**Background**

A builder of CNC machine tools needs an AC servo motor that drives the ballscrew of a feed axis directly. The axis often holds a load at standstill. A drive in the machine's cabinet supplies three phases of the 200 V class, up to 45 A continuous and 100 A for moments. We are an electric-motor works with our own machine shop. Our lathe takes work up to 300 mm long.

**Goals**

- 37 N m continuous at stall, 87 N m peak, and 4.5 kW at 2,000 rpm, in both directions.
- Continuous stall in air at 40 °C, without a blower.
- Rotor inertia of at most 0.025 kg m², balanced to G2.5.
- Position feedback of 2,500 lines a turn with an index and commutation signals, as RS-422 pairs on a 5 V supply.
- Bearing life of 20,000 hours at 2,000 rpm, with 1,500 N across the middle of the output shaft and 500 N along it, either way.
- 3,000 motors a year.

**Constraints**

- Mounting face: 176 mm square flange, 114.3 mm pilot (+0/-0.025) 3 mm high, and four M12 screws on a 200 mm circle, put in from behind the flange.
- Output shaft: 35 mm (+0.01/0), plain, 79 mm long, for a clamping hub.
- The axis is horizontal. At most 500 mm behind the mounting face, and at most 150 mm above the axis without the cable plugs.
- At most 60 kg, the limit of the fitter's hoist.
- The machine's cables end in MIL-C-5015 plugs, 24-10 for power and 22-14 for feedback, which come down from above.
- Coolant splash and fine chips: IP65, apart from the shaft passage, which has to keep out the machine's oil.
- The drive must learn of an overheated winding through a normally closed contact.

## Design

**What stall torque asks of a 176 mm motor**

The hardest duty is standing still. At 2,000 rpm, 4.5 kW is only 21.5 N m, but at stall I need 37 N m without end and without a fan. Copper loss therefore sets the motor's size.

Torque grows with bore squared times length, and inertia with bore to the fourth times length. I settle on a 110 mm bore and 207 mm of laminations. A 130 mm bore would need only 148 mm for the same torque, but its inertia would be about 0.028 kg m², over the limit. A 90 mm bore would need 309 mm, and the motor would reach 541 mm behind the face. At 110 mm, the steel core and shaft give 0.016 kg m² and the magnets 0.0034. With the rest that makes 0.020.

**No frame round the stator**

The mounting screws go in from behind, so their 24 mm washers leave a radius of 88 mm along the diagonals. A conventional frame with an 8 mm wall would have to come out of the stator's yoke. The slots end at a radius of 73.5 mm and the hollowed corners at about 86, so the yoke is nearly 13 mm deep. Half a pole's flux, 4.2 mWb, over 207 x 12.7 mm is 1.6 T. With 8 mm less it would be over 4 T, which no steel carries.

The laminations are therefore the body: a 174 mm square with hollow corners. There are 414 sheets of 0.5 mm M400-50A, over a million a year, which pays for a progressive die. Each sheet lies a quarter turn on from the last to even out thickness. Eight weld seams hold the stack between two 4 mm steel plates. Baked epoxy closes the gaps between the sheets. That seal is the price of having no frame, and it has to be proved by test.

**Magnets and winding**

Ferrite has a remanence of about 0.4 T, so the gap could never carry more. I count on 0.64 T warm from sintered neodymium, 3.5 mm thick with 1 mm of air. Ferrite would need at least 1.6 times the current and 2.5 times the loss. Twelve arcs lie in three rows, each row a third of a slot pitch on from the last, against cogging. They are glued, and a 0.5 mm glass band holds them.

The 36 slots carry six coil groups of three coils with five turns each, which is 30 turns a phase and about 1.0 N m per ampere. Stall then takes 37 A and the peak 87 A. Four turns a coil would take 46 A and 109 A, more than the drive gives. At 2,000 rpm the motor generates 123 V, well below the supply. The loss at stall is 3 x 37² x 0.055 ohm = 226 W. At the worst angle one phase makes 150 W of it, at 52 A. I estimate 100 °C in the winding and 80 °C on the outside, but much of that heat leaves through the flange, so a poor mounting will run hotter. So will that one phase; how hot has to be worked out.

The wire and the resin are class F, but the slot liners, wedges and phase separators are plain PET, good for about 130 °C. Three 130 °C switches in series, one on each phase, warn the drive, so the PET has nothing in hand when they open. These three parts must become a class F laminate of aramid and polyester before any motor is released. Class F allows 155 °C, which then leaves 25 °C in hand, but repeated overloads need an endurance test.

**Shaft and bearings**

The shaft is 417 mm long and the lathe takes 300. I turn two lengths of C45, centre them by a tenon and weld them at station 180 (mm behind the mounting face), under the core. All seats are then ground between one pair of centres, so the weld's distortion does not reach them. The 1,500 N load gives 56 N m at the weld. On a ring of 42 over 32 mm that is 12 MPa, even if the core lends no stiffness. It reverses every turn at the root's notch, so the weld's fatigue life must be calculated before release.

The core is shrunk on 0.05 mm tight. At half the ideal pressure, 45 MPa, and a friction of 0.15, its 135 mm of contact holds 3,000 N m against 87, so it needs no key.

The side load acts 76.5 mm ahead of the front bearing, and the bearings stand 278 mm apart. The front one carries 1.9 kN, or 2.0 with its share of the rotor. Pulling thrust adds to the 120 N of the rear wave washer: 0.56 x 2.0 + 1.95 x 0.62 = 2.3 kN equivalent. A 6208, rated at 32.5 kN, lasts about 23,000 hours. Under 31.2 kN, as some makes are, it would miss 20,000, so the order must name the rating. A 6207, at 27 kN, would last 13,000. The 6208 is the fixed bearing, and a 6206 floats at the rear.

The front cover's spigot clamps the 6208's outer ring against a circlip in the bracket. Cover and shaft seal come off from outside without opening the motor. The seal's track must be hardened, which the program doesn't call for yet.

**Brackets that keep a 1 mm gap**

Both brackets are grey iron, sand cast and turned. Aluminium would be lighter, but an 80 mm aluminium seat opens by 0.05 mm round a steel ring over a 60 °C rise, and the hoist allows the iron. Each bracket centres by a 163.98 mm spigot in a 164 mm register. The registers are cut after the stack is welded, from the stator's own bore. Dowels only set the angle.

Four M8 rods run from the rear nuts into the front bracket. They lie in the flats, because the corners belong to the mounting screws. Together they press with 50 kN. That is 340 MPa in each thread, so their C45 must be cold drawn. At a friction of 0.15 and a 90 mm radius that holds about 670 N m against 87. Both brackets are bored to 159 mm round the coil heads, which leaves 3 mm of air between the coils and earthed iron, but only 1.5 mm beside the insulated links of the thermal switches.

**An encoder that ignores the rotor's growth**

A code disc straight on the shaft would save two bearings. But the tolerance of 414 sheets and the rotor's heat would both move it against a sensor 1.1 mm away. The encoder is therefore a unit of its own, with two 6000 bearings 14 mm apart, driven through an Oldham coupling with 0.6 mm of float at each end. The coupling's PEEK disc is a push fit on the tongues, so there is no backlash when cold. A 60 °C rise uses up the 0.01 mm fit, so the slots must be cut narrower. The encoder's body is turned aluminium. Its cover is die cast, because a square seat for the receptacle has to grow out of a round barrel.

**Leads and assembly**

Power leads of 5.5 mm² go the long way round the rear hub, so they draw 50 mm out of the pedestal. Their crimped pins push into the receptacle and come out again for service. The encoder's harness is soldered and tested beforehand and plugs into the board. An earth lug has its own screw in the rear bracket, and the joint faces stay bare metal.

The front bearing and its circlip go into the bracket first, then the rotor, the shaft's circlip and the front cover. The rotor is already magnetised, so a fixture, not drawn yet, must guide the stator over it. The rear bracket, rods, power receptacle and encoder follow. To set the zero, direct current locks the rotor, and a spanner turns the disc carrier until the U signal switches. The encoder cover closes the motor.

**Check against the brief**

- Torque and power: 37 and 87 N m and 4.5 kW by calculation; to be tested, as is the magnets' hold on their strength at 87 A when hot.
- Drive current: 37 A of 45 and 87 A of 100 by calculation, if the gap reaches 0.64 T and the iron doesn't saturate at the peak; to be tested.
- Stall at 40 °C without a blower: to be tested on the machine's own mounting, with the rotor locked where one phase carries the most current.
- Inertia: met, 0.020 of 0.025 kg m².
- Balance G2.5: to be tested. The grade allows about 200 g mm. Putty in the two balance rings corrects up to 390, so a rotor that starts worse has to be reworked.
- Feedback: the disc has 2,500 lines, an index and commutation tracks. The board's circuit is not part of the program; it has to be designed for RS-422 on 5 V, then tested.
- Bearing life: met for fatigue by calculation with a 32.5 kN bearing, 23,000 hours in the worse direction. The bearings are sealed for life, so how long their grease lasts at running heat is to be tested.
- Mounting face, shaft and plugs: met in size, with a 176 mm flange, 114.3 mm +0/-0.025 pilot, 200 mm circle, 35 mm +0.01/0 shaft 79 mm long, and 24-10 and 22-14 facing up. Open: the power pins' 46 A is below the worst standstill's 52 A, so the buyer must allow a larger plug or limit that hold.
- Length behind the face: met, 439 of 500 mm.
- Height above the axis: met, 136 of 150 mm.
- Mass: met, about 50 of 60 kg.
- IP65 and the oil seal: to be tested, above all the resin between the laminations.
- Overheating contact: met, one switch on each phase.
- 3,000 a year: to be tested. The dies suit it, but the welded shaft and the stack's machining after welding are slow steps.

design.py (build123d, millimetres) builds the pieces and their assembly, and ends with product, the parts list, where each made piece names the folder of its shop programs. Its other words: bodies: what moves as one, the first standing still; joins: how the copies of a body hold; joints: a tree, each at 0 in the pose drawn; cables: drawn only; order: each copy with the way it comes from, and how far; show: about six seconds of the product at work; stands: false if it is held, hung or bolted down; mounted: what a wall, door or bench holds; part_of: the larger machine; in_place: wound, tied or threaded where it sits; yearly: how many are made in a year; spec: the ratings, loads, sizes and flows of such a product; drives: what moves each axis; tolerances: datums, sizes and fits that matter, by piece. Part 1 of 2:

FILE: design.py
"""Fanless AC servo motor for machine-tool feed axes: 176 mm flange, 37 N m at stall, 4.5 kW at 2,000 rpm.

Nearly every piece has its z along the motor's axis, pointing to the rear, and its y up.
A size that ends in _AT is a station: its distance behind the flange face.
"""

import functools
import math

from build123d import *


LEAD = 0.5  # lead-in chamfer of bores, spigots and shaft ends
STOCK = 2.5  # machining stock on the sand castings
TAPER = 1.5  # draft of the brackets' walls, degrees
DRAFT = 1  # draft of the flange, the pedestals and the encoder cover, degrees
CAST_R = 3  # fillet in the castings' corners
FAR = 130  # a radius beyond every turned piece
PITCH = {3: 0.5, 4: 0.7, 5: 0.8, 6: 1, 8: 1.25}  # ISO metric coarse threads
CLEAR = {3: 3.4, 4: 4.5, 5: 5.5, 6: 6.6, 8: 9}  # ISO 273 clearance holes

FLANGE, FLANGE_T, FLANGE_CLIP, FLANGE_EDGE = 176, 17, 13.5, 1
MOUNT_PCD, MOUNT_D = 200, 13.5
MOUNT_SEAT_D, MOUNT_SEAT_DEPTH = 24.5, 1.5  # spot faces behind the flange for ISO 7089 M12 washers
PILOT_D, PILOT_H = 114.29, 3
SHAFT_D, SHAFT_OUT, SHAFT_EDGE = 35, 79, 1.5
TOP_HOLE_X, TOP_HOLE_AT, TOP_HOLE_M, TOP_HOLE_DEPTH = 60, 9, 6, 6
PLUG_XY, PLUG_M, PLUG_L, PLUG_SEAT_D, PLUG_SEAT_DEPTH = (-59, -62), 6, 6, 15, 0.3

# Body section: a square with hollow corners, which let a key reach the mounting bolts
BODY, SHOULDER, SHOULDER_R, HOLLOW, HOLLOW_R = 174, 53, 6, 86.5, 15
BEAD_X, BEAD_W, BEAD_H = 36.5, 5.5, 1.3  # two weld seams along each flat
TIE_XY, TIE_M, NUT_AF, NUT_H = (-46.5, 79.3), 8, 13, 6.8  # one tie rod in each flat, in a pinwheel
TIE_L, TIE_IN, TIE_ENDS, TIE_THREAD = 308, 17, 20, 21
DOWEL_XY, DOWEL_D, DOWEL_L, DOWEL_OUT, DOWEL_PLAY = (46, 79), 4, 10, 2.8, 0.2
SPIGOT_D, SPIGOT_H, SPIGOT_PLAY = 164, 2.5, 0.02  # the brackets centre in the end plates' registers
REGISTER_DEPTH, DOWEL_SINK = 3, 3.2  # registers and joint faces are cut after welding, true to the stator's bore
ROOM_R = 79  # room for the coil heads
HEAD_BORE_R, FRONT_HEAD_BORE_L, REAR_HEAD_BORE_L = 79.5, 30, 35  # both brackets are bored round the coil heads, which keep 3 of air to the earthed iron; the cut need not clean up

# Stator
STACK_AT = 59
PLATE_T, SHEET_T, SHEETS = 4, 0.5, 414
CORE_AT, CORE_L = STACK_AT + PLATE_T, SHEETS * SHEET_T
RESIN_T = 0.3  # baked resin and paint over the laminations' edges
BORE_D, SLOTS, POLES = 110, 36, 4
SLOT_MOUTH, SLOT_FROM, SLOT_TO, SLOT_R, TOOTH = 2.8, 56.2, 73.5, 1.5, 4  # teeth and yoke carry 1.6 T
SLOT_PITCH = 360 / SLOTS
LINER_T, FILM_PLAY, CUFF = 0.35, 0.03, 3  # slot liners, which stand out of the core by a cuff
LIP_R, LIP_GAP = 0.8, 0.3  # their lips fold over the coil and lap the wedge: 3 of creepage to the teeth
WEDGE_T, WEDGE_W = 1, 5.6
LIP_FROM = SLOT_FROM + WEDGE_T + 2 * FILM_PLAY
COIL_FROM = LIP_FROM + LINER_T + FILM_PLAY
COIL_SPANS = (7, 9, 11)  # slots spanned by the three concentric coils of a group
INNER_TIER, OUTER_TIER = 61.9, 71.5  # mean radii of the two tiers of coil heads
HEAD_W, HEAD_T, HEAD_R, HEAD_BEND, HEAD_NECK, HEAD_STEP = 8.8, 8.2, 2.5, 5, 5.5, 7.9
HEAD_OUT = CUFF + HEAD_NECK + HEAD_BEND + 2 * HEAD_STEP + HEAD_T / 2
HEAD_AT = CORE_AT + CORE_L + HEAD_OUT
GROUP_ANGLES = [325 + 60 * k for k in range(6)]  # phases U, V, W, U, V, W; outer and inner tier in turn
SEPARATOR_R, SEPARATOR_W, SEPARATOR_GAP, FILM_T = 66.8, 22, 0.5, 0.25
SWITCH, SWITCH_ANGLES = (7, 16, 3.5), (325, 60, 205)  # a thermal switch on the outer group of each phase
STAR_D, STAR_L, STAR_ANGLE = 10, 14, 280  # star point

# Bearings: bore, outside, width
FRONT_BEARING = (40, 80, 18)  # 6208, the fixed bearing, which passes clear over the shaft end and the seal's track
REAR_BEARING = (30, 62, 16)  # 6206, which floats
SMALL_BEARING = (10, 26, 8)  # 6000
SEAT_PLAY, SEAT_FIT = 0.01, 0.01  # sliding seats of the outer rings, k5 seats of the inner rings
FRONT_BEARING_AT = 28  # behind the cover's screws
FRONT_SHOULDER_AT = FRONT_BEARING_AT + FRONT_BEARING[2]

# Front bracket and bearing cover
FRONT_GROOVE_D, FRONT_GROOVE_W, FRONT_CLIP_T, FRONT_GROOVE_EDGE = 83.5, 2.65, 2.5, 5.3  # DIN 472, 80 x 2.5
FRONT_WALL, FRONT_HUB_R, FRONT_HUB_END = 9, (59, 47), FRONT_SHOULDER_AT + FRONT_CLIP_T + FRONT_GROOVE_EDGE
THROAT_D = 75  # centres the cover, and widens to the bearing's seat at 45 degrees
ABUTMENT_D = 70  # the cover's spigot touches the outer ring only
RIBS, RIB_T, RIB_TOP, RIB_R = 8, 6, 24, 2
CAP_D, CAP_T, CAP_PLAY = 104, 13, 0.4
CAP_GAP = 0.5  # under the cover's rim, so that its screws, tightened to 4 N m, clamp the outer ring against the bracket's circlip
CAP_RING, CAP_GROOVE_D, CAP_RING_AT = (100, 2), 100.8, 10  # O-ring in its rim, squeezed by 20%
SEAL_RING_D, SEAL_RING_T = 10, 1  # DIN 7603 rings shut the screw holes
CAP_HUB_D, CAP_HUB_H, CAP_MOUTH_D = 59, 2, 50
CAP_PCD, CAP_M, CAP_SCREW_L, CAP_SINK_D, CAP_SINK = 85, 6, 16, 14.5, 7.5
CAP_THREAD, CAP_RUN_OUT = 11, 2  # blind, in the bracket's hub; the core hole runs on by so many pitches
CAP_ANGLES = (90, 210, 330)
SEAL, SEAL_AT = (35, 52, 7), 7  # DIN 3760 lip seal, open toward the machine's oil

# Rear bracket
REAR_AT = CORE_AT + CORE_L + PLATE_T
REAR_L = 66
REAR_WALL, REAR_HUB_D, REAR_HUB_END, REAR_SEAT_END, REAR_HOLE_D = 7, 84, 32, 52, 50
TIE_BOSS_R = (8.7, 7.4)
STEP_W, STEP_FROM, STEP_TOP, STEP_R = 57, 10, 92, 2
PEDESTAL, PEDESTAL_TOP, PEDESTAL_R, POWER_AT = 45, 111, 3, 316.5
POWER_HOLE_FLOOR = 72
BASE_BOSS_D, BASE_BOSS_FROM = 16, 47
EARTH_R, EARTH_ANGLE, EARTH_M, EARTH_SCREW_L, EARTH_BOSS_D, EARTH_BOSS_END = 62, 210, 5, 8, 12, 52
WAVE = (52.3, 61.6, 0.7, 2.8)  # wave washer: bore, outside, strip, height; pressed from a free height of 5.5, it gives 120 N
REAR_BEARING_AT = REAR_AT + REAR_SEAT_END - WAVE[3] - REAR_BEARING[2]

# Rotor
YOKE_D, YOKE_BORE, SHRINK = 100, 46, 0.05  # the shrink fit holds 3,000 N m without a key, so the rotor is symmetric
MAGNET_D, MAGNET_ARC, MAGNET_ROWS, MAGNET_EDGE, GLUE = 107, 66, 3, 1.5, 0.05
MAGNET_L = 68.5
MAGNET_STEP = (CORE_L - MAGNET_L) / (MAGNET_ROWS - 1)
MAGNET_SKEW = SLOT_PITCH / MAGNET_ROWS  # against cogging
BAND_T = 0.5  # leaves an air gap of 1; drawn round, though it runs straight from pole to pole
RING_D, RING_T, RING_PCD, RING_HOLES, RING_HOLE_D = 100, 8, 84, 18, 8  # putty in the holes corrects up to 390 g mm; grade G2.5 allows 200
RING_BORE = YOKE_BORE - 0.04  # 0.09 tight, of which the aluminium keeps half at 100 C
JOURNAL_AT, COLLAR_D, REAR_NECK_D = 15, 52, 38
RELIEF_W, RELIEF_DEPTH = 2, 0.3  # run-out for the grinding wheel
CENTRE_D = 7  # mouth of the 60 degree centre holes
WELD_AT, WELD_BEVEL = 180, 5  # the lathe takes 300, so the through shaft is welded from two lengths, then ground as one between centres
WAIST_D, WAIST_L = 42, 60  # keeps the bead clear of the core
TENON_D, TENON_L, TENON_PLAY = 24, 12, 0.04  # centres the two lengths for welding
CLIP_GROOVE_D, CLIP_GROOVE_W, CLIP_T = 37.5, 1.85, 1.75  # DIN 471, 40 x 1.75
STUB_D, STUB_AT, STUB_L, STUB_FLAT = 15, 327, 11, 1

# Oldham coupling
HUB_D, HUB_L, HUB_PLAY, HUB_SCREW_M, HUB_SCREW_L = 25, 12, 0.03, 4, 6
TONGUE_W, TONGUE_H, SLIDER_L, END_FLOAT = 6, 5, 13, 0.6  # the float takes the stack's tolerance and the rotor's growth
TONGUE_FIT = 0.01  # the disc's slots are so much narrower than the tongues
TONGUE_LEAD, TONGUE_LEAD_ANGLE = 1.2, 30  # with the slots' chamfers, a tongue finds a disc that lies 1 aside
SLIDER_AT = STUB_AT + HUB_L + END_FLOAT

# Encoder: a 75 mm spigot and a 110 mm flange
BASE_AT = REAR_AT + REAR_L
BASE_D, BASE_T, BASE_SPIGOT_D, BASE_SPIGOT_L, BASE_PLAY = 110, 8, 75, 7, 0.05
BASE_BODY_D, BASE_TOP, BASE_POCKET_D, BASE_POCKET_END, BASE_LIP_D, BASE_SEAT = 68, 44, 62, 18, 22, 20
BASE_PCD, BASE_M, BASE_SCREW_L, BASE_HOLE_D = 98, 5, 20, 6.5  # wide holes trim the zero by 0.9 degree
BASE_ANGLES, COVER_ANGLES = (0, 90, 180, 280), (45, 135, 225, 315)  # the odd hole lets the encoder go on one way only
O_RING, O_GROOVE_D, O_GROOVE_W = (71, 2), 71.8, 2.65  # squeezed by 20%
SMALL_SEAT_PLAY = 0.03  # filled by retaining compound, which sets while the wave washer presses the outer rings apart
SMALL_GROOVE_D, SMALL_GROOVE_W, SMALL_CLIP_T = 27.2, 1.3, 1.2  # DIN 472, 26 x 1.2
SMALL_WAVE = (21.4, 25.6, 0.3, 1.4)  # pressed from a free height of 2.6, it preloads the pair back to back with 40 N
SPACER_L, SPACER_PLAY = 6, 0.1  # between the inner rings
OUTER_SPACER_BORE, OUTER_SPACER_L = 21, SPACER_L - SMALL_CLIP_T - SMALL_WAVE[3]
SMALL_BEARING_AT = BASE_AT + BASE_SEAT
SPACER_AT = SMALL_BEARING_AT + SMALL_BEARING[2]
SPINDLE_AT = SLIDER_AT + SLIDER_L + END_FLOAT
SPINDLE_HEAD_L, SPINDLE_NECK_D, SPINDLE_END_AT, SPINDLE_M = 4, 14, 389, 4
CARRIER_AT = SPACER_AT + SPACER_L + SMALL_BEARING[2]
CARRIER_D, CARRIER_FLANGE, CARRIER_T, CARRIER_L, CARRIER_BORE_L = 26, 3, 2, 16, 8
CARRIER_SINK_D, CARRIER_SINK = 8, 5
CARRIER_AF, CARRIER_FLATS_L = 12, 4  # flats above the board: a spanner turns the disc to the rotor's zero, and holds it against its screw
DISC_D, DISC_T, TRACK_R = 39, 1, 17.5  # the sensor array reads at this radius, across a gap of 1.1
DISC_AT = CARRIER_AT + CARRIER_FLANGE + CARRIER_T
LAMP_D, LAMP_L, LAMP_RIM, LAMP_HOLE_D, LAMP_HOLE_DEPTH, WIRE_HOLE_D = 4.7, 6, (5.4, 0.8), 5.5, 6, 3.5  # TO-18 can
LAMP_XY, WIRE_HOLE_XY = (TRACK_R, 0), (24, -15)
STANDOFF_R, STANDOFF_ANGLES, STANDOFF_M, STANDOFF_L, STANDOFF_STUD, STANDOFF_AF = 29.5, (30, 150, 270), 3, 6, 6, 5.5
BOARD_AT = BASE_AT + BASE_TOP + STANDOFF_L
BOARD_D, BOARD_T, BOARD_HOLE_D, BOARD_SCREW_D, BOARD_SCREW_L = 68, 1.6, 16, 3.2, 6
HEADER_Y, HEADER, HEADER_WALL, HEADER_PITCH, HEADER_COLUMNS = -22, (20, 6, 5.6), 0.5, 2, 8  # Harwin Datamate L-Tek, 2 x 8
PLUG_OUT = 3

# Encoder cover
COVER_AT, COVER_L = BASE_AT + BASE_T, 91
COVER_D, COVER_WALL, COVER_EDGE_R = 77, 3, 1.5
COVER_RIM_D, COVER_RIM_T, COVER_CONE, COVER_SEAT_L = 87, 4, 9, 8
EAR_D, EAR_T, COVER_M, COVER_SCREW_L = 11, 5, 4, 12
TURRET, TURRET_TOP, TURRET_BLEND, SIGNAL_AT = 42, 47, 0.6, 417
DIE_STOCK = 0.5

# MIL-C-5015 box receptacles, shell sizes 24 and 22
POWER = dict(flange=44.5, holes=34.9, thread=38.1, height=24, barrel=34.9, hole=36, pin=3.6, cup=5.4, sunk=2.5, rings=((1, 0), (6, 9.7)))
SIGNAL = dict(flange=41.3, holes=31.8, thread=34.9, height=22.5, barrel=31.8, hole=33, pin=1.6, cup=2.4, sunk=8, rings=((1, 0), (6, 5.2), (12, 10.3)))
SHELL_FLANGE_T, SHELL_CORNER_R, SHELL_WALL, SHELL_NOSE, SHELL_BEHIND, SHELL_KEY = 3.2, 3, 2.4, 2, 9, (2.4, 1.4)
INSERT_TOP, CUP_L = 5, 6
SHELL_M, SHELL_SCREW_L, SHELL_THREAD = 3, 10, 7.5
GASKET_T, GASKET_SQUEEZED = 1, 0.85

PLATE, PLATE_AT = (90, 50, 0.46), 166
AXIS_H = BODY / 2 + BEAD_H
UP, DOWN = (Align.CENTER, Align.CENTER, Align.MIN), (Align.CENTER, Align.CENTER, Align.MAX)


def tan(degrees):
    return math.tan(math.radians(degrees))


def polar(radius, degrees):
    return radius * math.cos(math.radians(degrees)), radius * math.sin(math.radians(degrees))


def four(x, y):
    """A point, and the same point in the other three quarters."""
    return [(x, y), (-y, x), (-x, -y), (y, -x)]


def upward(y, z):
    """A level plane at height y over station z; its own y points to the front."""
    return Plane((0, y, z), x_dir=(1, 0, 0), z_dir=(0, 1, 0))


def half_section(points, round_at=(), radius=CAST_R):
    """The (r, z) outline of a round piece, with fillets at the corners of the given numbers."""
    with BuildSketch(Plane.XZ) as section:
        Polygon(*points, align=None)
        if round_at:
            fillet([section.vertices().sort_by_distance((*points[k], 0))[0] for k in round_at], radius)
    return section.sketch


def ring_section(bore, outside, length, inner_edge=LEAD, outer_edge=LEAD):
    """The outline of a ring with chamfered edges."""
    a, b, i, o = bore / 2, outside / 2, inner_edge, outer_edge
    corners = [(a, i), (a + i, 0), (b - o, 0), (b, o), (b, length - o), (b - o, length), (a + i, length), (a, length - i)]
    return list(dict.fromkeys(corners))


def tap_drill_depth(size, depth, run_out=3):
    return depth + run_out * PITCH[size]


def tapped_hole(size, depth, run_out=3):
    """A blind thread that runs down from z = 0, with its core hole and the drill's point."""
    core, floor = (size - PITCH[size]) / 2, tap_drill_depth(size, depth, run_out)
    with BuildPart(mode=Mode.PRIVATE) as hole:
        revolve(half_section([(0, STOCK), (size / 2, STOCK), (size / 2, -depth), (core, -depth), (core, -floor), (0, -floor - core * tan(31))]), Axis.Z)
    return hole.part


def body_corners(grow):
    """The corners (x, y, radius) of the body's section, grown all round."""
    half, shoulder = BODY / 2 + grow, SHOULDER + grow
    knee = (HOLLOW + grow) * math.sqrt(2) - shoulder
    quarter = [(half, shoulder, SHOULDER_R + grow), (knee, shoulder, HOLLOW_R - grow), (shoulder, knee, HOLLOW_R - grow), (shoulder, half, SHOULDER_R + grow)]
    return [(*four(x, y)[k], radius) for k in range(4) for x, y, radius in quarter]


BEAD_R = (BEAD_W**2 / 4 + BEAD_H**2) / (2 * BEAD_H)
BEAD_CENTRES = [xy for side in (-1, 1) for xy in four(BODY / 2 + BEAD_H - BEAD_R, side * BEAD_X)]


def body_section(grow=0, z=0, beads=False):
    corners = body_corners(grow)
    with BuildSketch(Plane.XY.offset(z)) as section:
        Polygon(*[c[:2] for c in corners], align=None)
        for x, y, radius in corners:
            fillet(section.vertices().sort_by_distance((x, y, 0))[0], radius)
        if beads:
            with Locations(*BEAD_CENTRES):
                Circle(BEAD_R + grow)
    return section.sketch


# ---------------------------------------------------------------- brackets

MOUNT_XY = four(*polar(MOUNT_PCD / 2, 45))
CAP_XY = [polar(CAP_PCD / 2, a) for a in CAP_ANGLES]
BASE_XY = [polar(BASE_PCD / 2, a) for a in BASE_ANGLES]
COVER_XY = [polar(BASE_PCD / 2, a) for a in COVER_ANGLES]
STANDOFF_XY = [polar(STANDOFF_R, a) for a in STANDOFF_ANGLES]
EARTH_XY = polar(EARTH_R, EARTH_ANGLE)
SPIGOT_R = (SPIGOT_D - SPIGOT_PLAY) / 2
FRONT_SEAT_R = (FRONT_BEARING[1] + SEAT_PLAY) / 2
THROAT_END = FRONT_BEARING_AT - (FRONT_SEAT_R - THROAT_D / 2)
FRONT_GROOVE_AT = FRONT_SHOULDER_AT + FRONT_CLIP_T - FRONT_GROOVE_W
REAR_SEAT_R = (REAR_BEARING[1] + 2 * SEAT_PLAY) / 2
FRONT_RAW = (-PILOT_H - STOCK, STACK_AT + SPIGOT_H + STOCK)
REAR_RAW, REAR_PARTING = (-SPIGOT_H - STOCK, REAR_L + STOCK), -LEAD
DOWEL_DEPTH = DOWEL_L - DOWEL_OUT


def flange_corners(grow):
    """The corners of the clipped square, grown all round."""
    half, clip = FLANGE / 2 + grow, FLANGE / 2 - FLANGE_CLIP + grow * tan(22.5)
    return [four(*xy)[k] for k in range(4) for xy in ((half, clip), (clip, half))]


@functools.cache
def front_outside():
    """The front bracket's outside as cast; the mould parts at the back of the flange."""
    with BuildPart() as casting:
        for z in (-STOCK, FLANGE_T):
            with BuildSketch(Plane.XY.offset(z)):
                Polygon(*flange_corners((z - FLANGE_T) * tan(DRAFT)), align=None)
        loft(ruled=True)
        loft([body_section((FLANGE - BODY) / 2 - (z - FLANGE_T) * tan(TAPER), z) for z in (FLANGE_T, FRONT_RAW[1])], ruled=True)
        with Locations((0, 0, FRONT_RAW[0])):
            Cone(PILOT_D / 2 + STOCK - LEAD, PILOT_D / 2 + 2 * STOCK + 1, PILOT_H, align=UP)
    return casting.part


@functools.cache
def front_room():
    """The hollow of the front bracket: cover recess, bearing bore and the ribbed room for the coil heads."""
    front, back = FRONT_RAW
    recess, throat, bore, hub_end = CAP_D / 2 - STOCK, THROAT_D / 2 - STOCK, FRONT_SEAT_R - STOCK, FRONT_HUB_END + STOCK
    floor_r = ROOM_R - (back - FRONT_WALL) * tan(DRAFT)
    outline = [(0, front), (recess, front), (recess - LEAD, CAP_T - STOCK), (throat, CAP_T - STOCK), (throat, THROAT_END), (bore, hub_end), (FRONT_HUB_R[1], hub_end),
               (FRONT_HUB_R[0], FRONT_WALL), (floor_r, FRONT_WALL), (ROOM_R, back), (0, back)]
    with BuildPart() as room:
        revolve(half_section(outline, round_at=(2, 7, 8)), Axis.Z)
        with BuildSketch(Plane.XY.offset(FRONT_WALL - 1)):
            with PolarLocations((CAP_D / 2 + ROOM_R + 1) / 2, RIBS, 180 / RIBS):
                Rectangle(ROOM_R + 1 - CAP_D / 2, RIB_T)
        extrude(amount=RIB_TOP - FRONT_WALL + 1, taper=TAPER, mode=Mode.SUBTRACT)
        fillet(room.edges(Select.NEW), RIB_R)
    return room.part


# Turned faces of the front bracket: from the flange face inward, and from the joint face inward
FRONT_PILOT = [(PILOT_D / 2 - LEAD, -PILOT_H), (PILOT_D / 2, LEAD - PILOT_H), (PILOT_D / 2, 0), (FAR, 0)]
FRONT_BORE = [(CAP_D / 2 + LEAD, -PILOT_H), (CAP_D / 2, LEAD - PILOT_H), (CAP_D / 2, CAP_T), (THROAT_D / 2 + LEAD, CAP_T), (THROAT_D / 2, CAP_T + LEAD)]
FRONT_SEAT = [(THROAT_D / 2, THROAT_END), (FRONT_SEAT_R, FRONT_BEARING_AT), (FRONT_SEAT_R, FRONT_HUB_END - LEAD), (FRONT_SEAT_R + LEAD, FRONT_HUB_END)]
FRONT_JOINT = [(SPIGOT_R - LEAD, STACK_AT + SPIGOT_H), (SPIGOT_R, STACK_AT + SPIGOT_H - LEAD), (SPIGOT_R, STACK_AT), (FAR, STACK_AT)]
FRONT_HEAD_BORE = [(HEAD_BORE_R, STACK_AT + SPIGOT_H), (HEAD_BORE_R, STACK_AT - FRONT_HEAD_BORE_L), (HEAD_BORE_R - STOCK, STACK_AT - FRONT_HEAD_BORE_L - STOCK)]


def make_front_bracket():
    with BuildPart() as bracket:
        add(front_outside())
        add(front_room(), mode=Mode.SUBTRACT)
        between = FRONT_HUB_R[0]
        revolve(half_section([*FRONT_PILOT[::-1], *FRONT_BORE, *FRONT_SEAT, (between, FRONT_HUB_END), *FRONT_HEAD_BORE[::-1], *FRONT_JOINT]), Axis.Z, mode=Mode.INTERSECT)
        with Locations((0, 0, FRONT_GROOVE_AT)):
            Cylinder(FRONT_GROOVE_D / 2, FRONT_GROOVE_W, align=UP, mode=Mode.SUBTRACT)
        chamfer(bracket.faces().filter_by(Plane.XY).filter_by_position(Axis.Z, -0.1, 0.1)[0].outer_wire().edges(), FLANGE_EDGE)
        with Locations(Plane.XY.reverse()):
            with Locations(*[(x, -y) for x, y in MOUNT_XY]):
                CounterSinkHole(MOUNT_D / 2, MOUNT_D / 2 + LEAD, FLANGE_T + 1, 90)
        with Locations(*[(x, y, FLANGE_T - MOUNT_SEAT_DEPTH) for x, y in MOUNT_XY]):
            Cylinder(MOUNT_SEAT_D / 2, STOCK, align=UP, mode=Mode.SUBTRACT)
        with Locations(*[Location((x, y, CAP_T), (180, 0, 0)) for x, y in CAP_XY]):
            add(tapped_hole(CAP_M, CAP_THREAD, CAP_RUN_OUT), mode=Mode.SUBTRACT)
        with Locations(*[(x, y, STACK_AT) for x, y in four(*TIE_XY)]):
            add(tapped_hole(TIE_M, TIE_THREAD), mode=Mode.SUBTRACT)
        with Locations((*DOWEL_XY, STACK_AT)):
            Cylinder(DOWEL_D / 2, DOWEL_DEPTH + 1, align=DOWN, mode=Mode.SUBTRACT)
        with Locations(upward(FLANGE / 2, TOP_HOLE_AT)):
            with Locations((TOP_HOLE_X, 0)):
                add(tapped_hole(TOP_HOLE_M, TOP_HOLE_DEPTH), mode=Mode.SUBTRACT)
        with Locations(Location(PLUG_XY, (180, 0, 0))):
            Cylinder(PLUG_SEAT_D / 2, PLUG_SEAT_DEPTH, align=DOWN, mode=Mode.SUBTRACT)
            add(tapped_hole(PLUG_M, PLUG_L + 2), mode=Mode.SUBTRACT)
    return bracket.part


def shell_holes(size):
    return four(size["holes"] / 2, size["holes"] / 2)


@functools.cache
def rear_outside():
    """The rear bracket's outside as cast, with the power receptacle's stepped pedestal; the mould parts in the stock of the joint face."""
    front, back = REAR_RAW
    foot, beyond = BODY / 2 - 4, back + 2 * CAST_R
    with BuildPart() as casting:
        loft([body_section(-abs(z - REAR_PARTING) * tan(TAPER), z) for z in (front, REAR_PARTING, beyond + CAST_R)], ruled=True)
        with BuildSketch(upward(foot, (STEP_FROM + beyond) / 2)):
            RectangleRounded(STEP_W, beyond - STEP_FROM, STEP_R)
        extrude(amount=STEP_TOP - foot, taper=DRAFT)
        fillet(casting.edges(Select.NEW), STEP_R)
        fillet(casting.edges().group_by(Axis.Y)[-1], STEP_R / 2)
        with BuildSketch(upward(STEP_TOP, POWER_AT - REAR_AT)):
            side = PEDESTAL + 2 * (PEDESTAL_TOP - STEP_TOP) * tan(DRAFT)
            RectangleRounded(side, side, PEDESTAL_R)
        extrude(amount=PEDESTAL_TOP + STOCK - STEP_TOP, taper=DRAFT)
        fillet(casting.faces().filter_by(Axis.Y).filter_by_position(Axis.Y, STEP_TOP - 0.1, STEP_TOP + 0.1)[0].inner_wires()[0].edges(), STEP_R / 2)
        split(bisect_by=Plane.XY.offset(back), keep=Keep.BOTTOM)
        with Locations(*[(x, y, REAR_PARTING) for x, y in four(*TIE_XY)]):
            Cone(*TIE_BOSS_R, back - REAR_PARTING, align=UP)
            Cone(TIE_BOSS_R[1], TIE_BOSS_R[0], REAR_PARTING - front, align=DOWN)
    return casting.part


@functools.cache
def rear_room():
    """The hollow of the rear bracket: room for the coil heads and leads, round the hub and its bosses."""
    front, back = REAR_RAW
    floor, hub_end, bore, hole = REAR_L - REAR_WALL, REAR_HUB_END - STOCK, REAR_SEAT_R - STOCK, REAR_HOLE_D / 2 - STOCK
    floor_r, recess = ROOM_R - (floor - front) * tan(DRAFT), BASE_SPIGOT_D / 2 - STOCK
    seat_end, recess_end = REAR_SEAT_END - STOCK, REAR_L - BASE_SPIGOT_L + STOCK
    outline = [(0, front), (ROOM_R, front), (floor_r, floor), (REAR_HUB_D / 2 + 1, floor), (REAR_HUB_D / 2, hub_end), (bore, hub_end),
               (bore, seat_end), (hole, seat_end), (hole, recess_end), (recess, recess_end), (recess, back), (0, back)]
    with BuildPart(mode=Mode.PRIVATE) as boss:
        revolve(half_section([(0, BASE_BOSS_FROM), (BASE_BOSS_D / 2, BASE_BOSS_FROM), (BASE_BOSS_D / 2 + LEAD, floor + 1), (0, floor + 1)], round_at=(1,), radius=RIB_R), Axis.Z)
    with BuildPart() as room:
        revolve(half_section(outline, round_at=(2, 3, 6, 9)), Axis.Z)
        with Locations(*BASE_XY):
            add(boss.part, mode=Mode.SUBTRACT)
        fillet(room.edges(Select.NEW), RIB_R)
        with Locations((*EARTH_XY, EARTH_BOSS_END - STOCK)):
            Cone(EARTH_BOSS_D / 2, EARTH_BOSS_D / 2 + LEAD, floor - EARTH_BOSS_END + STOCK + 1, align=UP, mode=Mode.SUBTRACT)
        fillet(room.edges(Select.NEW), RIB_R)
    return room.part


# Turned faces of the rear bracket: joint face, bore round the coil heads, bearing seat and the encoder's recess
REAR_JOINT = [(SPIGOT_R - LEAD, -SPIGOT_H), (SPIGOT_R, LEAD - SPIGOT_H), (SPIGOT_R, 0), (FAR, 0)]
REAR_HEAD_BORE = [(HEAD_BORE_R, -SPIGOT_H), (HEAD_BORE_R, REAR_HEAD_BORE_L), (HEAD_BORE_R - STOCK, REAR_HEAD_BORE_L + STOCK)]
REAR_RECESS_END = REAR_L - BASE_SPIGOT_L - LEAD
REAR_BORE = [(REAR_SEAT_R + LEAD, REAR_HUB_END), (REAR_SEAT_R, REAR_HUB_END + LEAD), (REAR_SEAT_R, REAR_SEAT_END), (REAR_HOLE_D / 2, REAR_SEAT_END), (REAR_HOLE_D / 2, REAR_RECESS_END)]
REAR_RECESS = [(BASE_SPIGOT_D / 2 + LEAD, REAR_L), (BASE_SPIGOT_D / 2, REAR_L - 2 * LEAD), (BASE_SPIGOT_D / 2, REAR_RECESS_END)]
BASE_THREAD, EARTH_THREAD = 12.5, 7.5


def make_rear_bracket():
    with BuildPart() as bracket:
        add(rear_outside())
        add(rear_room(), mode=Mode.SUBTRACT)
        between = BASE_PCD / 2
        revolve(half_section([*REAR_JOINT[::-1], *REAR_HEAD_BORE, (between, REAR_HUB_END), *REAR_BORE, *REAR_RECESS[::-1], (FAR, REAR_L)]), Axis.Z, mode=Mode.INTERSECT)
        with Locations(*four(*TIE_XY)):
            Hole(CLEAR[TIE_M] / 2)
        with Locations(DOWEL_XY):
            Cylinder(DOWEL_D / 2, DOWEL_DEPTH + 1, align=UP, mode=Mode.SUBTRACT)
        with Locations(*[(x, y, REAR_L) for x, y in BASE_XY]):
            add(tapped_hole(BASE_M, BASE_THREAD), mode=Mode.SUBTRACT)
        with Locations(Location((*EARTH_XY, EARTH_BOSS_END), (180, 0, 0))):
            Cylinder(EARTH_BOSS_D / 2 + 1, STOCK + 1, align=UP, mode=Mode.SUBTRACT)
            add(tapped_hole(EARTH_M, EARTH_THREAD), mode=Mode.SUBTRACT)
        with Locations(upward(PEDESTAL_TOP, POWER_AT - REAR_AT)):
            Box(2 * PEDESTAL, 2 * PEDESTAL, 2 * STOCK, align=UP, mode=Mode.SUBTRACT)
            Cylinder(POWER["hole"] / 2, PEDESTAL_TOP - POWER_HOLE_FLOOR, align=DOWN, mode=Mode.SUBTRACT)
            with Locations(*shell_holes(POWER)):
                add(tapped_hole(SHELL_M, SHELL_THREAD), mode=Mode.SUBTRACT)
    return bracket.part


CAP_R, CAP_SPIGOT_R = (CAP_D - CAP_PLAY) / 2, THROAT_D / 2 - 0.02
SEAL_END, CAP_END = SEAL_AT + SEAL[2] + LEAD, CAP_T - CAP_GAP
CAP_FRONT = [(CAP_HUB_D / 2 - LEAD, -CAP_HUB_H), (CAP_HUB_D / 2, LEAD - CAP_HUB_H), (CAP_HUB_D / 2, -1), (CAP_HUB_D / 2 + 1, 0), (CAP_R - LEAD, 0), (CAP_R, LEAD)]
CAP_BACK = [(CAP_SPIGOT_R - LEAD, FRONT_BEARING_AT), (CAP_SPIGOT_R, FRONT_BEARING_AT - LEAD), (CAP_SPIGOT_R, CAP_END), (CAP_R - LEAD, CAP_END), (CAP_R, CAP_END - LEAD)]
CAP_BORE = [(ABUTMENT_D / 2, FRONT_BEARING_AT), (ABUTMENT_D / 2, SEAL_END + 1), (SEAL[1] / 2 + LEAD, SEAL_END + 1), (SEAL[1] / 2, SEAL_END), (SEAL[1] / 2, SEAL_AT), (CAP_MOUTH_D / 2, SEAL_AT), (CAP_MOUTH_D / 2, -CAP_HUB_H)]


def make_bearing_cover():
    with BuildPart() as cover:
        revolve(half_section([*CAP_FRONT, *CAP_BACK[::-1], *CAP_BORE]), Axis.Z)
        with BuildSketch(Plane.XZ):
            with Locations((CAP_GROOVE_D / 2, CAP_RING_AT)):
                Rectangle(CAP_RING[1], O_GROOVE_W, align=(Align.MIN, Align.CENTER))
        revolve(axis=Axis.Z, mode=Mode.SUBTRACT)
        with Locations(*CAP_XY):
            Hole(CLEAR[CAP_M] / 2)
            Cylinder(CAP_SINK_D / 2, CAP_SINK, align=UP, mode=Mode.SUBTRACT)
    return cover.part


# ---------------------------------------------------------------- stator


def slot_half(u, inset=0):
    """Half the width of a slot between two parallel teeth, at u from the axis."""
    return u * tan(SLOT_PITCH / 2) - (TOOTH / 2 + inset) / math.cos(math.radians(SLOT_PITCH / 2))


def slot_section(start, inset, front_r=0):
    """A slot along +x, from start to its floor, made smaller by inset."""
    floor = SLOT_TO - inset
    with BuildSketch() as section:
        Polygon((start, -slot_half(start, inset)), (floor, -slot_half(floor, inset)), (floor, slot_half(floor, inset)), (start, slot_half(start, inset)), align=None)
        fillet(section.vertices().group_by(Axis.X)[-1], SLOT_R - inset)
        if front_r:
            fillet(section.vertices().group_by(Axis.X)[0], front_r)
    return section.sketch


def make_lamination():
    slot = slot_section(SLOT_FROM, 0)
    with BuildPart() as sheet:
        with BuildSketch():
            add(body_section(-RESIN_T, beads=True))  # the welder melts the eight bumps into seams
            Circle(BORE_D / 2, mode=Mode.SUBTRACT)
            with PolarLocations(0, SLOTS):
                add(slot, mode=Mode.SUBTRACT)
            with PolarLocations(SLOT_FROM, SLOTS):
                Rectangle(2 * SLOT_MOUTH, SLOT_MOUTH, mode=Mode.SUBTRACT)
            with Locations(*four(*TIE_XY)):
                Circle(CLEAR[TIE_M] / 2, mode=Mode.SUBTRACT)
        extrude(amount=SHEET_T)
    return sheet.part


def make_end_plate():
    """The front one; z = 0 is its joint face."""
    with BuildPart() as plate:
        extrude(body_section(beads=True), PLATE_T)
        r = SPIGOT_D / 2
        revolve(half_section([(0, 0), (r + LEAD, 0), (r, LEAD), (r, REGISTER_DEPTH), (ROOM_R, REGISTER_DEPTH), (ROOM_R, PLATE_T), (0, PLATE_T)]), Axis.Z, mode=Mode.SUBTRACT)
        with Locations(*four(*TIE_XY)):
            Hole(CLEAR[TIE_M] / 2)
        with Locations(DOWEL_XY):
            Cylinder((DOWEL_D + DOWEL_PLAY) / 2, DOWEL_SINK, align=UP, mode=Mode.SUBTRACT)
    return plate.part


def make_rear_end_plate():
    front_plate = make_end_plate()
    with BuildPart() as plate:
        mirror(front_plate, about=Plane.XY)
    return plate.part


def make_stator_resin():
    """The wound stack is dipped, baked and painted; the cured skin seals the gaps between its laminations."""
    with BuildPart() as skin:
        extrude(body_section(beads=True), CORE_L)
        extrude(body_section(-RESIN_T, beads=True), CORE_L, mode=Mode.SUBTRACT)
    return skin.part


def make_slot_liner():
    with BuildPart() as liner:
        with BuildSketch(Plane.XY.offset(-CUFF)):
            add(slot_section(LIP_FROM, FILM_PLAY, LIP_R))
            add(slot_section(LIP_FROM + LINER_T, FILM_PLAY + LINER_T, LIP_R - LINER_T), mode=Mode.SUBTRACT)
            with Locations((LIP_FROM, 0)):
                Rectangle(4 * LINER_T, LIP_GAP, mode=Mode.SUBTRACT)
        extrude(amount=CORE_L + 2 * CUFF)
    return liner.part


def make_slot_wedge():
    with BuildPart() as wedge:
        Box(CORE_L + 2 * CUFF, WEDGE_W, WEDGE_T, align=(Align.MIN, Align.CENTER, Align.MIN))
    return wedge.part


def coil_quarter(tier, span, level):
    """From the middle of a slot to the middle of the coil's head: side, neck, riser, bend and arc."""
    side, core_end = span * SLOT_PITCH / 2, CORE_L / 2 + CUFF
    crown = core_end + HEAD_NECK + HEAD_BEND + level * HEAD_STEP
    sweep_angle = side - math.degrees(math.asin(HEAD_BEND / tier))
    outward = Vector(*polar(1, sweep_angle))
    riser = Plane(outward * tier + Vector(*polar(HEAD_BEND, sweep_angle + 90), core_end + HEAD_NECK), x_dir=outward, z_dir=(0, 0, 1))
    bundle = Rot(0, 0, side) * slot_section(COIL_FROM, 2 * FILM_PLAY + LINER_T, SLOT_R)
    with BuildPart(mode=Mode.PRIVATE) as quarter:
        extrude(bundle, core_end)
        with BuildSketch(riser) as neck:
            RectangleRounded(HEAD_W, HEAD_T, HEAD_R)
        loft([Pos(0, 0, core_end) * bundle, neck.sketch], ruled=True)
        if level:
            extrude(neck.sketch, level * HEAD_STEP)
        with BuildSketch(Plane.XZ) as head:
            with Locations((tier, crown)):
                RectangleRounded(HEAD_W, HEAD_T, HEAD_R)
        revolve(head.sketch, Axis.Z, sweep_angle)
        revolve(Rot(0, 0, sweep_angle) * head.sketch, Axis((0, 0, crown - HEAD_BEND), -outward), 90)
    return quarter.part


def coil_group(tier):
    """Three concentric coils of five turns, seven 1.3 mm wires in hand; the origin is the middle of the core"""
    quarters = [coil_quarter(tier, span, level) for level, span in enumerate(COIL_SPANS)]
    with BuildPart() as group:
        add(quarters)
        mirror(about=Plane.XZ)
        mirror(about=Plane.XY)
    return group.part


def make_outer_coil_group():
    return coil_group(OUTER_TIER)


def make_inner_coil_group():
    return coil_group(INNER_TIER)


def make_phase_separator():
    with BuildPart() as strip:
        with BuildSketch(Plane.XZ):
            with Locations((SEPARATOR_R, 0)):
                Rectangle(FILM_T, SEPARATOR_W, align=Align.MIN)
        revolve(axis=Axis.Z, revolution_arc=360 - SEPARATOR_GAP)
    return strip.part


def make_thermal_switch():
    with BuildPart() as switch:
        Box(*SWITCH, align=UP)
        fillet(switch.edges().filter_by(Axis.Y), 1)
    return switch.part


def make_star_crimp():
    with BuildPart() as crimp:
        Box(STAR_D, STAR_L, STAR_D * 0.75, align=UP)
        fillet(crimp.edges().filter_by(Axis.Y), STAR_D / 4)
    return crimp.part


def make_tie_rod():
    """A plain rod, threaded at both ends."""
    with BuildPart() as rod:
        Cylinder(TIE_M / 2, TIE_L, align=UP)
        chamfer(rod.edges().filter_by(GeomType.CIRCLE), LEAD)
    return rod.part


def make_rating_plate():
    with BuildPart() as plate:
        with BuildSketch():
            RectangleRounded(PLATE[0], PLATE[1], 3)
        extrude(amount=PLATE[2])
    return plate.part


# ---------------------------------------------------------------- rotor

SEAT_R, FRONT_JOURNAL_R, REAR_JOURNAL_R = (YOKE_BORE + SHRINK) / 2, (FRONT_BEARING[0] + SEAT_FIT) / 2, (REAR_BEARING[0] + SEAT_FIT) / 2
FRONT_RING_AT, REAR_RING_AT = CORE_AT - RING_T, CORE_AT + CORE_L
SEAT_END_AT = REAR_RING_AT + RING_T + 3
WAIST_FROM, WAIST_TO, WELD_ROOT_R = WELD_AT - WAIST_L / 2, WELD_AT + WAIST_L / 2, WAIST_D / 2 - WELD_BEVEL
TENON_R, TENON_END_AT, SOCKET_END_AT = (TENON_D - TENON_PLAY) / 2, WELD_AT + TENON_L, WELD_AT + TENON_L + 1
STUB_END_AT, FLAT_AT = STUB_AT + STUB_L, STUB_AT + RELIEF_W + 1
CENTRE_DEPTH = CENTRE_D / 2 / tan(30)
DRIVE_FRONT = [(SHAFT_D / 2 - SHAFT_EDGE, -SHAFT_OUT), (SHAFT_D / 2, SHAFT_EDGE - SHAFT_OUT), (SHAFT_D / 2, JOURNAL_AT), (FRONT_JOURNAL_R - 2 * LEAD, JOURNAL_AT),
               (FRONT_JOURNAL_R, JOURNAL_AT + 2 * LEAD), (FRONT_JOURNAL_R, FRONT_SHOULDER_AT), (COLLAR_D / 2, FRONT_SHOULDER_AT)]
DRIVE_BACK = [(TENON_R - LEAD, TENON_END_AT), (TENON_R, TENON_END_AT - LEAD), (TENON_R, WELD_AT), (WELD_ROOT_R, WELD_AT), (WAIST_D / 2, WELD_AT - WELD_BEVEL),
              (WAIST_D / 2, WAIST_FROM), (SEAT_R, WAIST_FROM - WELD_BEVEL), (SEAT_R, FRONT_RING_AT), (COLLAR_D / 2, FRONT_RING_AT)]
DRIVE_GROOVES = [(SHAFT_D - 2 * RELIEF_DEPTH, JOURNAL_AT - RELIEF_W, RELIEF_W), (CLIP_GROOVE_D, FRONT_BEARING_AT - CLIP_GROOVE_W, CLIP_GROOVE_W),
                 (FRONT_BEARING[0] - 2 * RELIEF_DEPTH, FRONT_SHOULDER_AT - RELIEF_W, RELIEF_W), (YOKE_BORE - 2 * RELIEF_DEPTH, FRONT_RING_AT, RELIEF_W)]
TAIL_SOCKET = [(TENON_D / 2 + LEAD, WELD_AT), (TENON_D / 2, WELD_AT + LEAD), (TENON_D / 2, SOCKET_END_AT)]
TAIL_FRONT = [(WELD_ROOT_R, WELD_AT), (WAIST_D / 2, WELD_AT + WELD_BEVEL), (WAIST_D / 2, WAIST_TO), (SEAT_R, WAIST_TO + WELD_BEVEL)]
TAIL_BACK = [(STUB_D / 2 - LEAD, STUB_END_AT), (STUB_D / 2, STUB_END_AT - LEAD), (STUB_D / 2, STUB_AT), (REAR_JOURNAL_R - 2 * LEAD, STUB_AT), (REAR_JOURNAL_R, STUB_AT - 2 * LEAD),
             (REAR_JOURNAL_R, REAR_BEARING_AT), (REAR_NECK_D / 2, REAR_BEARING_AT), (REAR_NECK_D / 2, SEAT_END_AT), (SEAT_R - LEAD, SEAT_END_AT), (SEAT_R, SEAT_END_AT - 4 * LEAD)]
TAIL_GROOVES = [(STUB_D - 2 * RELIEF_DEPTH, STUB_AT, RELIEF_W), (REAR_BEARING[0] - 2 * RELIEF_DEPTH, REAR_BEARING_AT, RELIEF_W)]


def centre_hole(station, way):
    """From the axis to the mouth, in an end face."""
    return [(0, station + way * CENTRE_DEPTH), (CENTRE_D / 2, station)]


def shaft(outline, grooves):
    """A turned length with its grooves (diameter, station, width)."""
    with BuildPart() as part:
        revolve(half_section(outline), Axis.Z)
        for diameter, station, width in grooves:
            revolve(half_section([(diameter / 2, station), (FAR, station), (FAR, station + width), (diameter / 2, station + width)]), Axis.Z, mode=Mode.SUBTRACT)
    return part.part


def make_drive_shaft():
    return shaft([*centre_hole(-SHAFT_OUT, 1), *DRIVE_FRONT, *DRIVE_BACK[::-1], *centre_hole(TENON_END_AT, -1)[::-1]], DRIVE_GROOVES)


def make_tail_shaft():
    turned = shaft([(0, SOCKET_END_AT), *TAIL_SOCKET[::-1], *TAIL_FRONT, *TAIL_BACK[::-1], *centre_hole(STUB_END_AT, -1)[::-1]], TAIL_GROOVES)
    with BuildPart() as tail:
        add(turned)
        with Locations((0, STUB_D / 2 - STUB_FLAT, FLAT_AT)):  # flat for the coupling's set screw
            Box(STUB_D, STUB_D, STUB_L, align=(Align.CENTER, Align.MIN, Align.MIN), mode=Mode.SUBTRACT)
    return tail.part


def make_rotor_core():
    with BuildPart() as core:
        revolve(half_section(ring_section(YOKE_BORE, YOKE_D, CORE_L, 2 * LEAD)), Axis.Z)
    return core.part


def make_balance_ring():
    with BuildPart() as ring:
        revolve(half_section(ring_section(RING_BORE, RING_D, RING_T)), Axis.Z)
        with PolarLocations(RING_PCD / 2, RING_HOLES):  # they take the balancing putty
            Hole(RING_HOLE_D / 2)
    return ring.part


def make_magnet():
    with BuildPart() as magnet:
        with BuildSketch(Plane.XZ):
            with Locations((YOKE_D / 2 + GLUE, 0)):
                Rectangle((MAGNET_D - YOKE_D) / 2 - GLUE, MAGNET_L, align=Align.MIN)
        revolve(axis=Axis.Z, revolution_arc=MAGNET_ARC)
        chamfer(magnet.edges().filter_by(Axis.Z).filter_by(lambda e: math.hypot(e.center().X, e.center().Y) > MAGNET_D / 2 - 1), MAGNET_EDGE)
    return magnet.part


def make_magnet_band():
    with BuildPart() as band:
        Cylinder(MAGNET_D / 2 + BAND_T, CORE_L, align=UP)
        Hole(MAGNET_D / 2)
    return band.part


def beside_tongue():
    """What is milled away to leave a tongue along x, with its lead-ins, standing on z = 0."""
    half = TONGUE_W / 2
    with BuildPart(mode=Mode.PRIVATE) as sides:
        with BuildSketch(Plane.YZ):
            Polygon((half, 0), (HUB_D, 0), (HUB_D, TONGUE_H), (half - TONGUE_LEAD * tan(TONGUE_LEAD_ANGLE), TONGUE_H), (half, TONGUE_H - TONGUE_LEAD), align=None)
            mirror(about=Plane.YZ)
        extrude(amount=HUB_D, both=True)
    return sides.part


def make_coupling_hub():
    with BuildPart() as hub:
        revolve(half_section(ring_section(STUB_D + HUB_PLAY, HUB_D, HUB_L + TONGUE_H)), Axis.Z)
        with Locations((0, 0, HUB_L)):
            add(beside_tongue(), mode=Mode.SUBTRACT)
        with Locations(upward(0, HUB_L / 2)):
            Cylinder(HUB_SCREW_M / 2, HUB_D, align=UP, mode=Mode.SUBTRACT)
    return hub.part


def make_coupling_disc():
    """Its slots are a push fit on the tongues, so that the encoder follows without backlash."""
    half = (TONGUE_W - TONGUE_FIT) / 2
    flank = [(half + LEAD, 0), (half, LEAD), (half, TONGUE_H)]
    with BuildPart() as disc:
        Cylinder(HUB_D / 2, SLIDER_L, align=UP)
        with BuildSketch(Plane.YZ, Plane((0, 0, SLIDER_L), x_dir=(1, 0, 0), z_dir=(0, 1, 0))):
            Polygon(*flank, *[(-x, z) for x, z in flank[::-1]], align=None)
        extrude(amount=HUB_D, both=True, mode=Mode.SUBTRACT)
    return disc.part


# ---------------------------------------------------------------- encoder

BASE_SPIGOT_R, SMALL_SEAT_R = (BASE_SPIGOT_D - BASE_PLAY) / 2, (SMALL_BEARING[1] + SMALL_SEAT_PLAY) / 2
BASE_FRONT = [(BASE_SPIGOT_R - LEAD, -BASE_SPIGOT_L), (BASE_SPIGOT_R, LEAD - BASE_SPIGOT_L), (BASE_SPIGOT_R, 0), (BASE_D / 2 - LEAD, 0), (BASE_D / 2, LEAD)]
BASE_BACK = [(BASE_BODY_D / 2 - LEAD, BASE_TOP), (BASE_BODY_D / 2, BASE_TOP - LEAD), (BASE_BODY_D / 2, BASE_T + BASE_SPIGOT_L), (BASE_SPIGOT_R - LEAD, BASE_T + BASE_SPIGOT_L),
             (BASE_SPIGOT_R, BASE_T + BASE_SPIGOT_L - LEAD), (BASE_SPIGOT_R, BASE_T), (BASE_D / 2 - LEAD, BASE_T), (BASE_D / 2, BASE_T - LEAD)]
BASE_BORE = [(SMALL_SEAT_R + LEAD, BASE_TOP), (SMALL_SEAT_R, BASE_TOP - LEAD), (SMALL_SEAT_R, BASE_SEAT), (BASE_LIP_D / 2, BASE_SEAT), (BASE_LIP_D / 2, BASE_POCKET_END)]

BASE_POCKET = [(BASE_POCKET_D / 2 + LEAD, -BASE_SPIGOT_L), (BASE_POCKET_D / 2, LEAD - BASE_SPIGOT_L), (BASE_POCKET_D / 2, BASE_POCKET_END)]
O_GROOVES = (-BASE_SPIGOT_L / 2, BASE_T + BASE_SPIGOT_L / 2)
SMALL_GROOVE_Z = SPACER_AT - BASE_AT
STANDOFF_THREAD = 7.5


def make_encoder_base():
    with BuildPart() as base:
        revolve(half_section([*BASE_FRONT, *BASE_BACK[::-1], *BASE_BORE, *BASE_POCKET[::-1]]), Axis.Z)
        with BuildSketch(Plane.XZ):
            with Locations(*[(O_GROOVE_D / 2, z) for z in O_GROOVES]):
                Rectangle(O_RING[1], O_GROOVE_W, align=(Align.MIN, Align.CENTER))
        revolve(axis=Axis.Z, mode=Mode.SUBTRACT)
        with Locations((0, 0, SMALL_GROOVE_Z)):
            Cylinder(SMALL_GROOVE_D / 2, SMALL_GROOVE_W, align=UP, mode=Mode.SUBTRACT)
        with Locations(*BASE_XY):
            Hole(BASE_HOLE_D / 2)
        with Locations(*COVER_XY):
            Hole(COVER_M / 2)
        with Locations(*[(x, y, BASE_TOP) for x, y in STANDOFF_XY]):
            add(tapped_hole(STANDOFF_M, STANDOFF_THREAD), mode=Mode.SUBTRACT)
        with Locations((*LAMP_XY, BASE_TOP)):
            CounterBoreHole(WIRE_HOLE_D / 2, LAMP_HOLE_D / 2, LAMP_HOLE_DEPTH)
        with Locations(WIRE_HOLE_XY):
            Hole(WIRE_HOLE_D / 2)
    return base.part


JOURNAL_R, SPINDLE_L, SPINDLE_THREAD = (SMALL_BEARING[0] + SEAT_FIT / 2) / 2, SPINDLE_END_AT - SPINDLE_AT, 8.5
SPINDLE = [(JOURNAL_R - LEAD, SPINDLE_L), (JOURNAL_R, SPINDLE_L - LEAD), (JOURNAL_R, SMALL_BEARING_AT - SPINDLE_AT), (SPINDLE_NECK_D / 2, SMALL_BEARING_AT - SPINDLE_AT),
           (SPINDLE_NECK_D / 2, SPINDLE_HEAD_L), (HUB_D / 2 - LEAD, SPINDLE_HEAD_L), (HUB_D / 2, SPINDLE_HEAD_L - LEAD), (HUB_D / 2, -TONGUE_H)]


def make_encoder_spindle():
    with BuildPart() as spindle:
        revolve(half_section([(0, SPINDLE_L), *SPINDLE, (0, -TONGUE_H)]), Axis.Z)
        with Locations(Rot(180, 0, 90)):  # the tongue runs along y and points forward
            add(beside_tongue(), mode=Mode.SUBTRACT)
        with Locations((0, 0, SPINDLE_L)):
            add(tapped_hole(SPINDLE_M, SPINDLE_THREAD), mode=Mode.SUBTRACT)
    return spindle.part


INNER_SPACER = (SMALL_BEARING[0] + SPACER_PLAY, SPINDLE_NECK_D, SPACER_L)
OUTER_SPACER = (OUTER_SPACER_BORE, SMALL_BEARING[1] - SPACER_PLAY, OUTER_SPACER_L)
SPACER_EDGE = 0.3


def spacer(size):
    with BuildPart() as ring:
        revolve(half_section(ring_section(*size, SPACER_EDGE, SPACER_EDGE)), Axis.Z)
    return ring.part


def make_inner_spacer():
    return spacer(INNER_SPACER)


def make_outer_spacer():
    return spacer(OUTER_SPACER)


CARRIER_R, CARRIER_BORE_R = SPINDLE_NECK_D / 2, JOURNAL_R + 0.01
CARRIER_FRONT = [(CARRIER_R, 0), (CARRIER_R, CARRIER_FLANGE), (CARRIER_D / 2, CARRIER_FLANGE)]
CARRIER_BACK = [(CARRIER_R - LEAD, CARRIER_L), (CARRIER_R, CARRIER_L - LEAD), (CARRIER_R, CARRIER_FLANGE + CARRIER_T), (CARRIER_D / 2, CARRIER_FLANGE + CARRIER_T)]
CARRIER_BORE = [(CARRIER_BORE_R + 0.3, 0), (CARRIER_BORE_R, 0.3), (CARRIER_BORE_R, CARRIER_BORE_L), (CLEAR[SPINDLE_M] / 2, CARRIER_BORE_L)]


def make_disc_carrier():
    with BuildPart() as carrier:
        revolve(half_section([*CARRIER_FRONT, *CARRIER_BACK[::-1], (CLEAR[SPINDLE_M] / 2, CARRIER_L), *CARRIER_BORE[::-1]]), Axis.Z)
        with Locations((0, 0, CARRIER_L)):
            Cylinder(CARRIER_SINK_D / 2, CARRIER_SINK, align=DOWN, mode=Mode.SUBTRACT)
            with GridLocations(0, 2 * CARRIER_AF, 1, 2):
                Box(CARRIER_D, CARRIER_AF, CARRIER_FLATS_L, align=DOWN, mode=Mode.SUBTRACT)
    return carrier.part


def make_code_disc():
    with BuildPart() as disc:
        Cylinder(DISC_D / 2, DISC_T, align=UP)
        Hole(CARRIER_R + 0.5)  # room to centre its tracks before the cement sets
    return disc.part


def make_encoder_lamp():
    with BuildPart() as lamp:
        Cylinder(LAMP_D / 2, LAMP_L, align=UP)
        fillet(lamp.edges().sort_by(Axis.Z)[-1], LAMP_D / 3)
        Cylinder(LAMP_RIM[0] / 2, LAMP_RIM[1], align=UP)
    return lamp.part


def make_encoder_board():
    with BuildPart() as board:
        Cylinder(BOARD_D / 2, BOARD_T, align=UP)
        Hole(BOARD_HOLE_D / 2)
        with Locations(*STANDOFF_XY):
            Hole(BOARD_SCREW_D / 2)
    return board.part


def header_room(play):
    """The inside of the board's header, with the notch that keys its plug."""
    with BuildSketch(Plane.XY.offset(1)) as room:
        Rectangle(HEADER[0] - 2 * HEADER_WALL - play, HEADER[1] - 2 * HEADER_WALL - play)
        Rectangle(2 * HEADER_PITCH - play, HEADER[1] / 2, align=(Align.CENTER, Align.MIN))
    return room.sketch


def make_board_header():
    with BuildPart() as header:
        Box(*HEADER, align=UP)
        extrude(header_room(0), HEADER[2], mode=Mode.SUBTRACT)
    return header.part


def make_harness_plug():
    with BuildPart() as plug:
        extrude(header_room(0.06), HEADER[2] - 1)
        with Locations((0, 0, HEADER[2])):
            Box(HEADER[0], HEADER[1], PLUG_OUT, align=UP)
    return plug.part


def cover_radius(z):
    return COVER_D / 2 + (COVER_L - z) * tan(DRAFT)


@functools.cache
def cover_outside():
    """The encoder cover's outside as die-cast: rim, ears, barrel and the receptacle's turret."""
    outline = [(0, -DIE_STOCK), (COVER_RIM_D / 2, -DIE_STOCK), (COVER_RIM_D / 2 - 0.2, COVER_RIM_T), (cover_radius(COVER_CONE), COVER_CONE), (COVER_D / 2, COVER_L), (0, COVER_L)]
    foot = TURRET_TOP / 2
    with BuildPart() as cover:
        revolve(half_section(outline, round_at=(3, 4), radius=COVER_EDGE_R), Axis.Z)
        with BuildSketch(upward(foot, SIGNAL_AT - COVER_AT)):
            side = TURRET + 2 * (TURRET_TOP - foot) * tan(DRAFT)
            RectangleRounded(side, side, PEDESTAL_R)
        extrude(amount=TURRET_TOP + DIE_STOCK - foot, taper=DRAFT)
        fillet(cover.edges(Select.NEW), TURRET_BLEND)
        with BuildSketch(Plane.XY.offset(-DIE_STOCK)):
            with PolarLocations(BASE_PCD / 2 - EAR_D / 2, len(COVER_ANGLES), COVER_ANGLES[0]):
                SlotCenterToCenter(EAR_D, EAR_D)
        extrude(amount=EAR_T + DIE_STOCK, taper=2 * DRAFT)
    return cover.part


@functools.cache
def cover_room():
    mouth, floor = BASE_SPIGOT_D / 2 - DIE_STOCK, COVER_L - COVER_WALL
    with BuildPart() as room:
        revolve(half_section([(0, -DIE_STOCK), (mouth, -DIE_STOCK), (mouth - floor * tan(DRAFT), floor), (0, floor)], round_at=(2,), radius=COVER_EDGE_R), Axis.Z)
    return room.part


@functools.cache
def cover_port():
    """The cored hole for the receptacle."""
    with BuildPart() as port:
        with BuildSketch(upward(TURRET_TOP + DIE_STOCK, SIGNAL_AT - COVER_AT)):
            Circle(SIGNAL["hole"] / 2 + DIE_STOCK)
        extrude(amount=-TURRET_TOP / 2, taper=2 * DRAFT)
    return port.part


COVER_SEAT = [(BASE_SPIGOT_D / 2 + LEAD, 0), (BASE_SPIGOT_D / 2, 2 * LEAD), (BASE_SPIGOT_D / 2, COVER_SEAT_L), (BASE_SPIGOT_D / 2 - 2 * LEAD, COVER_SEAT_L + 2 * LEAD)]


def make_encoder_cover():
    with BuildPart() as cover:
        add(cover_outside())
        add([cover_room(), cover_port()], mode=Mode.SUBTRACT)
        revolve(half_section([(0, -1), (FAR, -1), (FAR, 0), *COVER_SEAT, (0, COVER_SEAT[-1][1])]), Axis.Z, mode=Mode.SUBTRACT)
        with Locations(*COVER_XY):
            Hole(CLEAR[COVER_M] / 2)
        with Locations(upward(TURRET_TOP, SIGNAL_AT - COVER_AT)):
            Box(2 * TURRET, 2 * TURRET, 1, align=UP, mode=Mode.SUBTRACT)
            with Locations(*shell_holes(SIGNAL)):
                add(tapped_hole(SHELL_M, SHELL_THREAD), mode=Mode.SUBTRACT)
    return cover.part


# ---------------------------------------------------------------- receptacles, each standing on z = 0


def pin_places(size):
    return [polar(radius, 360 * k / count) for count, radius in size["rings"] for k in range(count)]
